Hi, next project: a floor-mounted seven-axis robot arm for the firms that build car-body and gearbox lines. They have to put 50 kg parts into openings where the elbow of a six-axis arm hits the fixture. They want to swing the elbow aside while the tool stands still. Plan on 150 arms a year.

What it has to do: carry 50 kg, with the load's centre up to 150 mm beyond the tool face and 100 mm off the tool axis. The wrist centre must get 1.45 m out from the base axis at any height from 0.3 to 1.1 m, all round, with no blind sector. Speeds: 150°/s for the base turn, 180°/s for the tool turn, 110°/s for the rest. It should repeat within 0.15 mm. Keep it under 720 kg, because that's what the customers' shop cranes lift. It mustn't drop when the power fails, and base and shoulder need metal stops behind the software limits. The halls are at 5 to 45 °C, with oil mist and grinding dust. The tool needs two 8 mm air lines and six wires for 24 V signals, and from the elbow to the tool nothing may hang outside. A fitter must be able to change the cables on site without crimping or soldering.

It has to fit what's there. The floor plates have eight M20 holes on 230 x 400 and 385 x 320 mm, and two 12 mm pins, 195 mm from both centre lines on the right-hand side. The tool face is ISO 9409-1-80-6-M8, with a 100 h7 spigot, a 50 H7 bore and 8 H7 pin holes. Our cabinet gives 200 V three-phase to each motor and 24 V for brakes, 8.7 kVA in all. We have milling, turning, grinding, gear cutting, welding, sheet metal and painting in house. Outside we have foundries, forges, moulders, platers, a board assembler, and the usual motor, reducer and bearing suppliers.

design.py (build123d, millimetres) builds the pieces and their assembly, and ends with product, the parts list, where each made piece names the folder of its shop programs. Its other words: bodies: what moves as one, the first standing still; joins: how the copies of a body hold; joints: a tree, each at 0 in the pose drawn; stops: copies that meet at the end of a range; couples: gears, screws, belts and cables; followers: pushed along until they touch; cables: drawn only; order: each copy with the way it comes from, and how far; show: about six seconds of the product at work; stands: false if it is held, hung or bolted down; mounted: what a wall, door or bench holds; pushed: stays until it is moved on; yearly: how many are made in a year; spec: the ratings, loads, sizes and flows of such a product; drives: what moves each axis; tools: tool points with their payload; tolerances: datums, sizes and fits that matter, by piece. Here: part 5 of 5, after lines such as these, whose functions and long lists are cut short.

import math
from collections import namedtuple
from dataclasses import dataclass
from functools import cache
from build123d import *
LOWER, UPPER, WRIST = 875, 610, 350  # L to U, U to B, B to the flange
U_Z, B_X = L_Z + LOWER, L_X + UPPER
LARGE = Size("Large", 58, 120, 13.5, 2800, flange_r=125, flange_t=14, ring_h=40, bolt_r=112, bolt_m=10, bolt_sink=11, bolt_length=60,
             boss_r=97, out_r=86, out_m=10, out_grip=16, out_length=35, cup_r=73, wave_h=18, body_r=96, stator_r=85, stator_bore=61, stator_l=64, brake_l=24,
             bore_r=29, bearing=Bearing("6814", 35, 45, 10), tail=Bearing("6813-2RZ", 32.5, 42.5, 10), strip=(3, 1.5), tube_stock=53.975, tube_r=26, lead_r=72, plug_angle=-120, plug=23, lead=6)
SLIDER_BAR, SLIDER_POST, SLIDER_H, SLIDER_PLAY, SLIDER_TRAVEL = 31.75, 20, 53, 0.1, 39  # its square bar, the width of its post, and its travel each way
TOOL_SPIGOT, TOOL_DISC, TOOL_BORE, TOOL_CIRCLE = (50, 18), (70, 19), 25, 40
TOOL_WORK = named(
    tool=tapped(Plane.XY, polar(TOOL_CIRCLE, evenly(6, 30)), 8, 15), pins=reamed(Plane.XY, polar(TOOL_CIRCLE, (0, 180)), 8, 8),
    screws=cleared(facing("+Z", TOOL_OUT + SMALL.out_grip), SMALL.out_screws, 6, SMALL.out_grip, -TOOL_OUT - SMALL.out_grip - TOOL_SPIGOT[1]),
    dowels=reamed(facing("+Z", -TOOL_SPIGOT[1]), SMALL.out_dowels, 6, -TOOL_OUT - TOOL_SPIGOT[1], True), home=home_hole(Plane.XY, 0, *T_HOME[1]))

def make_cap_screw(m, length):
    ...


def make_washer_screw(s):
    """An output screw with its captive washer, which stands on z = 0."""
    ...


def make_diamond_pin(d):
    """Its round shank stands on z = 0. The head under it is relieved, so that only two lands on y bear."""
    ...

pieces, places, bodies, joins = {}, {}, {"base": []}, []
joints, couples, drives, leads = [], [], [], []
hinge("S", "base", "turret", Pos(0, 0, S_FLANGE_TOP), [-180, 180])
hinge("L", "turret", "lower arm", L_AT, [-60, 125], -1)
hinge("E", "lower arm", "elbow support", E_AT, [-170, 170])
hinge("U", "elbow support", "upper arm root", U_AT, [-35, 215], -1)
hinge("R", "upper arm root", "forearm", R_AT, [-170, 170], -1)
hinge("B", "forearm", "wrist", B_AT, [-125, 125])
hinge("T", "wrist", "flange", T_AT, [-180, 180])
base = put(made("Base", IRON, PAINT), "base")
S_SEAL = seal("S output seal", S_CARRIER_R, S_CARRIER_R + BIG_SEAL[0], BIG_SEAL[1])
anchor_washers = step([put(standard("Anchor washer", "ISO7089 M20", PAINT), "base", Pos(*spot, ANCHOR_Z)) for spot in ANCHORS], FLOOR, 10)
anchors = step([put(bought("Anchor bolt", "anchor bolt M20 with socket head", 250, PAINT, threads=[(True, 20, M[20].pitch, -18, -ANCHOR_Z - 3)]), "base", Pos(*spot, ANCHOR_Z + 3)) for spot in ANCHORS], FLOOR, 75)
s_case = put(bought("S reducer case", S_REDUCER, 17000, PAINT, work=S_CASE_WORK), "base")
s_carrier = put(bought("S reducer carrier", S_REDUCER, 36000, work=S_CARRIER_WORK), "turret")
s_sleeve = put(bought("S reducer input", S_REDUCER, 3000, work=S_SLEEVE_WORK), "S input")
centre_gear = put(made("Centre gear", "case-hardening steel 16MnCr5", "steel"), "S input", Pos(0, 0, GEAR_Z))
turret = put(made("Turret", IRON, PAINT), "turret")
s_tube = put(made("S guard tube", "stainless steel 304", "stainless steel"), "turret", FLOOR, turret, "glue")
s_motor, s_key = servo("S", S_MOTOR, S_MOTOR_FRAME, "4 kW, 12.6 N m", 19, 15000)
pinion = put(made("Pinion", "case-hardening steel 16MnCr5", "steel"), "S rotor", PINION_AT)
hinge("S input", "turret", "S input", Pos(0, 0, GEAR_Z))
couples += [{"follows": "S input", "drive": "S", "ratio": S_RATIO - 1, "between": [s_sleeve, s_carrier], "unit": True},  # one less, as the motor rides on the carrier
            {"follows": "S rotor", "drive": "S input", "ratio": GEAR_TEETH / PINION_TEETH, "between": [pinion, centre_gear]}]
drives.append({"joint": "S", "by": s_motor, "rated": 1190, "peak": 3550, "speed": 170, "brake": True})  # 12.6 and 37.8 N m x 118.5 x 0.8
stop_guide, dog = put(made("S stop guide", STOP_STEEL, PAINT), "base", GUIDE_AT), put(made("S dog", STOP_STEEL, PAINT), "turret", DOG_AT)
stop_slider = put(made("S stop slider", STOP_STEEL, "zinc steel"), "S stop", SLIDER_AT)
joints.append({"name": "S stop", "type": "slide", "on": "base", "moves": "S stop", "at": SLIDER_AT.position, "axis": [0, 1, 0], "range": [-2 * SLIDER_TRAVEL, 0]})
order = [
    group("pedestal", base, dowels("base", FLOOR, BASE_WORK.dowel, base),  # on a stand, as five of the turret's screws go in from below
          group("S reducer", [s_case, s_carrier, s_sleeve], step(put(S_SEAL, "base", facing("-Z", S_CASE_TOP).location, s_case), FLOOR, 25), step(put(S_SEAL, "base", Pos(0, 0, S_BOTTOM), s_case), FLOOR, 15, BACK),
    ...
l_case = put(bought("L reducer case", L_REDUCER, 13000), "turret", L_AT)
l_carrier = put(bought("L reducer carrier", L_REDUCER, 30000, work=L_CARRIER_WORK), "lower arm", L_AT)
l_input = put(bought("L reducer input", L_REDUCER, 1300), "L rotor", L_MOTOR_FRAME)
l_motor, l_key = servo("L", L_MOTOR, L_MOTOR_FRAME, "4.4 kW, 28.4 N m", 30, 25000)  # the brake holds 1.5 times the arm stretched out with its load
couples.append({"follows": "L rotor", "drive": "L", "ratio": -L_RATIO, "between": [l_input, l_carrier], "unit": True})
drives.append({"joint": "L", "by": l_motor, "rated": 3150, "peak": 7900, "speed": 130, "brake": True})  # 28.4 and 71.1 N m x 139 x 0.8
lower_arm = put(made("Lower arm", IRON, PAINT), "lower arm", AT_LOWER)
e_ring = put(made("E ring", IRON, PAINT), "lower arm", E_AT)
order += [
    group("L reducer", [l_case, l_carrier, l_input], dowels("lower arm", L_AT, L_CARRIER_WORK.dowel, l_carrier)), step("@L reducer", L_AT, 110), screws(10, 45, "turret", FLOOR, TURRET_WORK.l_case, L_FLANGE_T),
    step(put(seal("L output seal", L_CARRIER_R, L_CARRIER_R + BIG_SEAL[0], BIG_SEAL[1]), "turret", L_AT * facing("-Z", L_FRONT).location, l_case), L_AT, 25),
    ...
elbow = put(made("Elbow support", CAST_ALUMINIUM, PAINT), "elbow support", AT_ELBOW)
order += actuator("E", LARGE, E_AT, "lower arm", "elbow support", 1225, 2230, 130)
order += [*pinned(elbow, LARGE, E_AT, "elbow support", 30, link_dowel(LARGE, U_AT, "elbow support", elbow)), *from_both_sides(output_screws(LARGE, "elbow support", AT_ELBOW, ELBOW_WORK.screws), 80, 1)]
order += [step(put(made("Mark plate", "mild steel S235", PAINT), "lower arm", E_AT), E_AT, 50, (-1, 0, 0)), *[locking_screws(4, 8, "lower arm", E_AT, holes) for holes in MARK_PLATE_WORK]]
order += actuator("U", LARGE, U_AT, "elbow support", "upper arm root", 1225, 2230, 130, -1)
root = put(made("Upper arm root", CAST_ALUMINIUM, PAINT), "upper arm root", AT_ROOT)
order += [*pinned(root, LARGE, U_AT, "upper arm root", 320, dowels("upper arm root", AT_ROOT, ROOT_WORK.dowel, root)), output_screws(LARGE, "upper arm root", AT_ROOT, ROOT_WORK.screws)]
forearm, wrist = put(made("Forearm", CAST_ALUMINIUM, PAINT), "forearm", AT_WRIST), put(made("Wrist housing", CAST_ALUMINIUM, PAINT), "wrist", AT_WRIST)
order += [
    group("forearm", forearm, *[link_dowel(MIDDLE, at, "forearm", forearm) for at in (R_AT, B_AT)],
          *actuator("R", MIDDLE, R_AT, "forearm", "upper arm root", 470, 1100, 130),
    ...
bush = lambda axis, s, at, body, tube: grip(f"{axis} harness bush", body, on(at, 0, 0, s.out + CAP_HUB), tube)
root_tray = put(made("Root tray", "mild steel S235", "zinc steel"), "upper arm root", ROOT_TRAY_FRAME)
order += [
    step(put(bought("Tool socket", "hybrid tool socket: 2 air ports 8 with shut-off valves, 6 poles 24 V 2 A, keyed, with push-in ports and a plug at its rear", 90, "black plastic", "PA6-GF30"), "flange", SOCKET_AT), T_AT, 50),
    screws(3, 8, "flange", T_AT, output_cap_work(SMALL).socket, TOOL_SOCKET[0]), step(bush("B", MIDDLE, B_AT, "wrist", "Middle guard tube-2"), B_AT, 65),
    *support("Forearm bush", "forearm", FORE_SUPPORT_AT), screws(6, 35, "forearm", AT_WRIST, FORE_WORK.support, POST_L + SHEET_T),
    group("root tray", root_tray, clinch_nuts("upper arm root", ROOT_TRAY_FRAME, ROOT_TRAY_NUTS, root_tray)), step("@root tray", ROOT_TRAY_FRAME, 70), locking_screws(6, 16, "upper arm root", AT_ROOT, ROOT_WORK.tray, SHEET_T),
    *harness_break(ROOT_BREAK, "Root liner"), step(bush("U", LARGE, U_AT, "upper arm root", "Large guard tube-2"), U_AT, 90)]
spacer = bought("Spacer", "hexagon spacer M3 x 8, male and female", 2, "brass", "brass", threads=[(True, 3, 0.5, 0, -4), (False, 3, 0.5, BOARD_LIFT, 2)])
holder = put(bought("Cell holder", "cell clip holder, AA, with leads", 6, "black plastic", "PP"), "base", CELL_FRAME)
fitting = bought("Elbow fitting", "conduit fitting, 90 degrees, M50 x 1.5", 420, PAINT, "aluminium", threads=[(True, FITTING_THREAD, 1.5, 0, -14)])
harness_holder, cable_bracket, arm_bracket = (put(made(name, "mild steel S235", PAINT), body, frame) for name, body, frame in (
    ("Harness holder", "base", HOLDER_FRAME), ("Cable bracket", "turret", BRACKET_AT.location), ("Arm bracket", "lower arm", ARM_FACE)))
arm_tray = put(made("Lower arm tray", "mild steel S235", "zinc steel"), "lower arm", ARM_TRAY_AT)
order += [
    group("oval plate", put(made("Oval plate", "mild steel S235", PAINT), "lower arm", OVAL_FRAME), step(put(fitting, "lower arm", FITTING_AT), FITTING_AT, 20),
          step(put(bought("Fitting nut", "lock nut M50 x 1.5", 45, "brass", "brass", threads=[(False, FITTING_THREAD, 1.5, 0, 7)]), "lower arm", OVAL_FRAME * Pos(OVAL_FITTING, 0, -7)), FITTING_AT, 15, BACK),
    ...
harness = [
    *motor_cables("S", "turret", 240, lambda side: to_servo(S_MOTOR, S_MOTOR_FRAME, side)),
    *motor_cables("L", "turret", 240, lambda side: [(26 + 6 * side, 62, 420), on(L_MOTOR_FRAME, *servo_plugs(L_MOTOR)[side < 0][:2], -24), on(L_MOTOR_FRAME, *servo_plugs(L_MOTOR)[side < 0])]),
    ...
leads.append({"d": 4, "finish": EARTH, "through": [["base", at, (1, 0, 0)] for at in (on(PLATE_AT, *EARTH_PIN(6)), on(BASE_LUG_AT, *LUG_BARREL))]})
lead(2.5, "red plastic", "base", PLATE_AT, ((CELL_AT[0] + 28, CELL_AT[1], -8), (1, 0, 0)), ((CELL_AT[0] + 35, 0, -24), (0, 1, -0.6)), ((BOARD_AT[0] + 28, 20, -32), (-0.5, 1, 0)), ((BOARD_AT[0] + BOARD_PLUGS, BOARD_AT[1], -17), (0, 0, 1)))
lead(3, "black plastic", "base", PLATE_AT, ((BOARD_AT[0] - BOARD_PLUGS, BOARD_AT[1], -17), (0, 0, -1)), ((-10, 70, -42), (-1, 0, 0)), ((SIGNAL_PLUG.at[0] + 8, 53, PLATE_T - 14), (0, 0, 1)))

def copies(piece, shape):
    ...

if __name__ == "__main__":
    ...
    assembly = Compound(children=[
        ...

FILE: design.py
        *copies("Screw M8x50", make_cap_screw(8, 50)),  # Screw M8x50
        *copies("Painted screw M8x70", make_cap_screw(8, 70)),  # Painted screw M8x70
        *copies("Diamond pin 10", make_diamond_pin(10)),  # Diamond pin 10
        *copies("Painted screw M10x25", make_cap_screw(10, 25)),  # Painted screw M10x25
        *copies("Washer screw M10x35", make_washer_screw(LARGE)),  # Washer screw M10x35
        *copies("Screw M10x45", make_cap_screw(10, 45)),  # Screw M10x45
        *copies("Screw M10x50", make_cap_screw(10, 50)),  # Screw M10x50
        *copies("Screw M10x60", make_cap_screw(10, 60)),  # Screw M10x60
        *copies("Screw M12x35", make_cap_screw(12, 35)),  # Screw M12x35
        *copies("Painted screw M12x40", make_cap_screw(12, 40)),  # Painted screw M12x40
        *copies("Painted screw M12x90", make_cap_screw(12, 90)),  # Painted screw M12x90
        *copies("Screw M12x110", make_cap_screw(12, 110)),  # Screw M12x110
        *copies("Screw M16x55", make_cap_screw(16, 55)),  # Screw M16x55
    ])

product = {
    "name": "Seven-axis robot arm, 50 kg",
    "yearly": 150,
    "pieces": pieces,
    "bodies": bodies,
    "joins": joins,
    "joints": joints,
    "stops": [{"joint": "S stop", "at": end, "between": [stop_slider, stop_guide]} for end in (-2 * SLIDER_TRAVEL, 0)],
    "followers": [{"joint": "S stop", "between": [stop_slider, dog], "pushed": True}],
    "couples": couples,
    "drives": drives,
    "tools": [{"on": "Tool flange-1", "at": [B_X + WRIST, 0, U_Z], "payload_kg": 50}],
    # The cabinet (8.7 kVA) holds the breaker, the seven amplifiers with their current limits, the fused brake outputs and the two-channel stop circuit, whose contactors cut the motor rail and let the brakes close once the stop ramp has run.
    # Motor rail: 200 V three-phase from each axis's amplifier, by the orange cables (ETFE cores, 150 C). Rated and peak current, which lasts 3 s at most, and what carries it:
    #   S 4 kW, 25 A, peak 75 A, and L 4.4 kW, 33 A, peak 84 A: the power connector's 100 A poles, 4 x 6 mm2.
    #   E and U 2.8 kW, 15 A, peak 27 A: the arm connector's 40 A poles, 4 x 2.5 mm2, M23 plugs of 30 A, and 3 x 2.5 mm2 on to the stator.
    #   R and B 1.2 kW, 6.5 A, peak 15 A, and T 0.7 kW, 4 A, peak 11 A: the arm connector's 40 A poles, 4 x 1 mm2, M17 plugs of 20 A, and 3 x 1 mm2 on to the stator.
    #   U, R, B and T pass the break in the lower arm, and R, B and T that in the upper arm root, by modules of 30 A; the other lines that go so far have a module each too.
    # Earth: the fourth core of each orange cable. On the five hollow actuators a green-yellow tail leads it from the plug to a lug, whose own screw goes into the steel frame; the frame's twelve screws earth the link.
    #   The base and the upper arm root, which carry no motor, have a green-yellow wire and a lug each.
    # Brake rail: 24 V, 1 A a brake, from the cabinet's brake outputs, by the 10 A poles and a pair in each orange cable.
    # Encoder rail: 5 V, 0.2 A each, and the serial line to each amplifier, by the encoder connector and the green cables.
    # Backup rail: 3.6 V, under 1 mA, from the cell through the battery board's diode and 100 ohms (36 mA in a short) to the encoder connector, and on by a pair in each green cable.
    #   A new cell is plugged into the board's spare input before the old one is pulled.
    # User lines: 24 V, 2 A, by the grey cables from the socket on the base to the socket on the lower arm and to the tool socket. Air: two tubes 8 x 5, 6 bar, from the base to the tool socket.
    # Each link grips each line in a bush or liner, ahead of the plugs; the lines are loose between the grips, and twist there over 0.32 to 0.57 m, 530 degrees a metre at most.
    #   Where they leave a guard tube's rear end, they lie on an acetal bell mouth; under S they also wear a sleeve.
    #   They are torsion cables for 720 degrees a metre. Their slack is drawn straight
    "cables": harness + leads,
    "tolerances": {"Tool flange": {"features": [{"at": [0, TOOL_SPIGOT[0], -TOOL_SPIGOT[1] / 2], "size": "h7"}, {"at": [0, TOOL_BORE, -TOOL_SPIGOT[1] / 2], "size": "H7"},
                                                *({"at": [*spot, -TOOL_WORK.pins.depth / 2], "size": "H7"} for spot in TOOL_WORK.pins.spots)]}},
    "order": order,
    "stands": False,
    "mounted": [base, *anchors["put"]],  # the anchor bolts are M20 x 70 and go 33 into the floor plate; they are drawn down to it only
    "show": [
        {"move": {"S": 50, "L": 45, "U": -10, "B": -35}, "seconds": 1.3},
        {"move": {"E": 35, "R": -40, "T": 120}, "seconds": 1},
        {"move": {"S": -45, "L": -15, "E": -50, "U": 50, "R": 60, "B": 60, "T": -120}, "seconds": 1.6},
        {"move": {"S": -70, "L": 35, "E": 0, "U": -5, "R": 0, "B": -50}, "seconds": 1.1},
        {"move": {"S": 0, "L": 0, "U": 0, "B": 0, "T": 0}, "seconds": 1.2}],
    "spec": {"grams": 640000, "volts": 200, "watts": 8700, "mates": [["Tool flange-1", "PCD 80"]]},
}
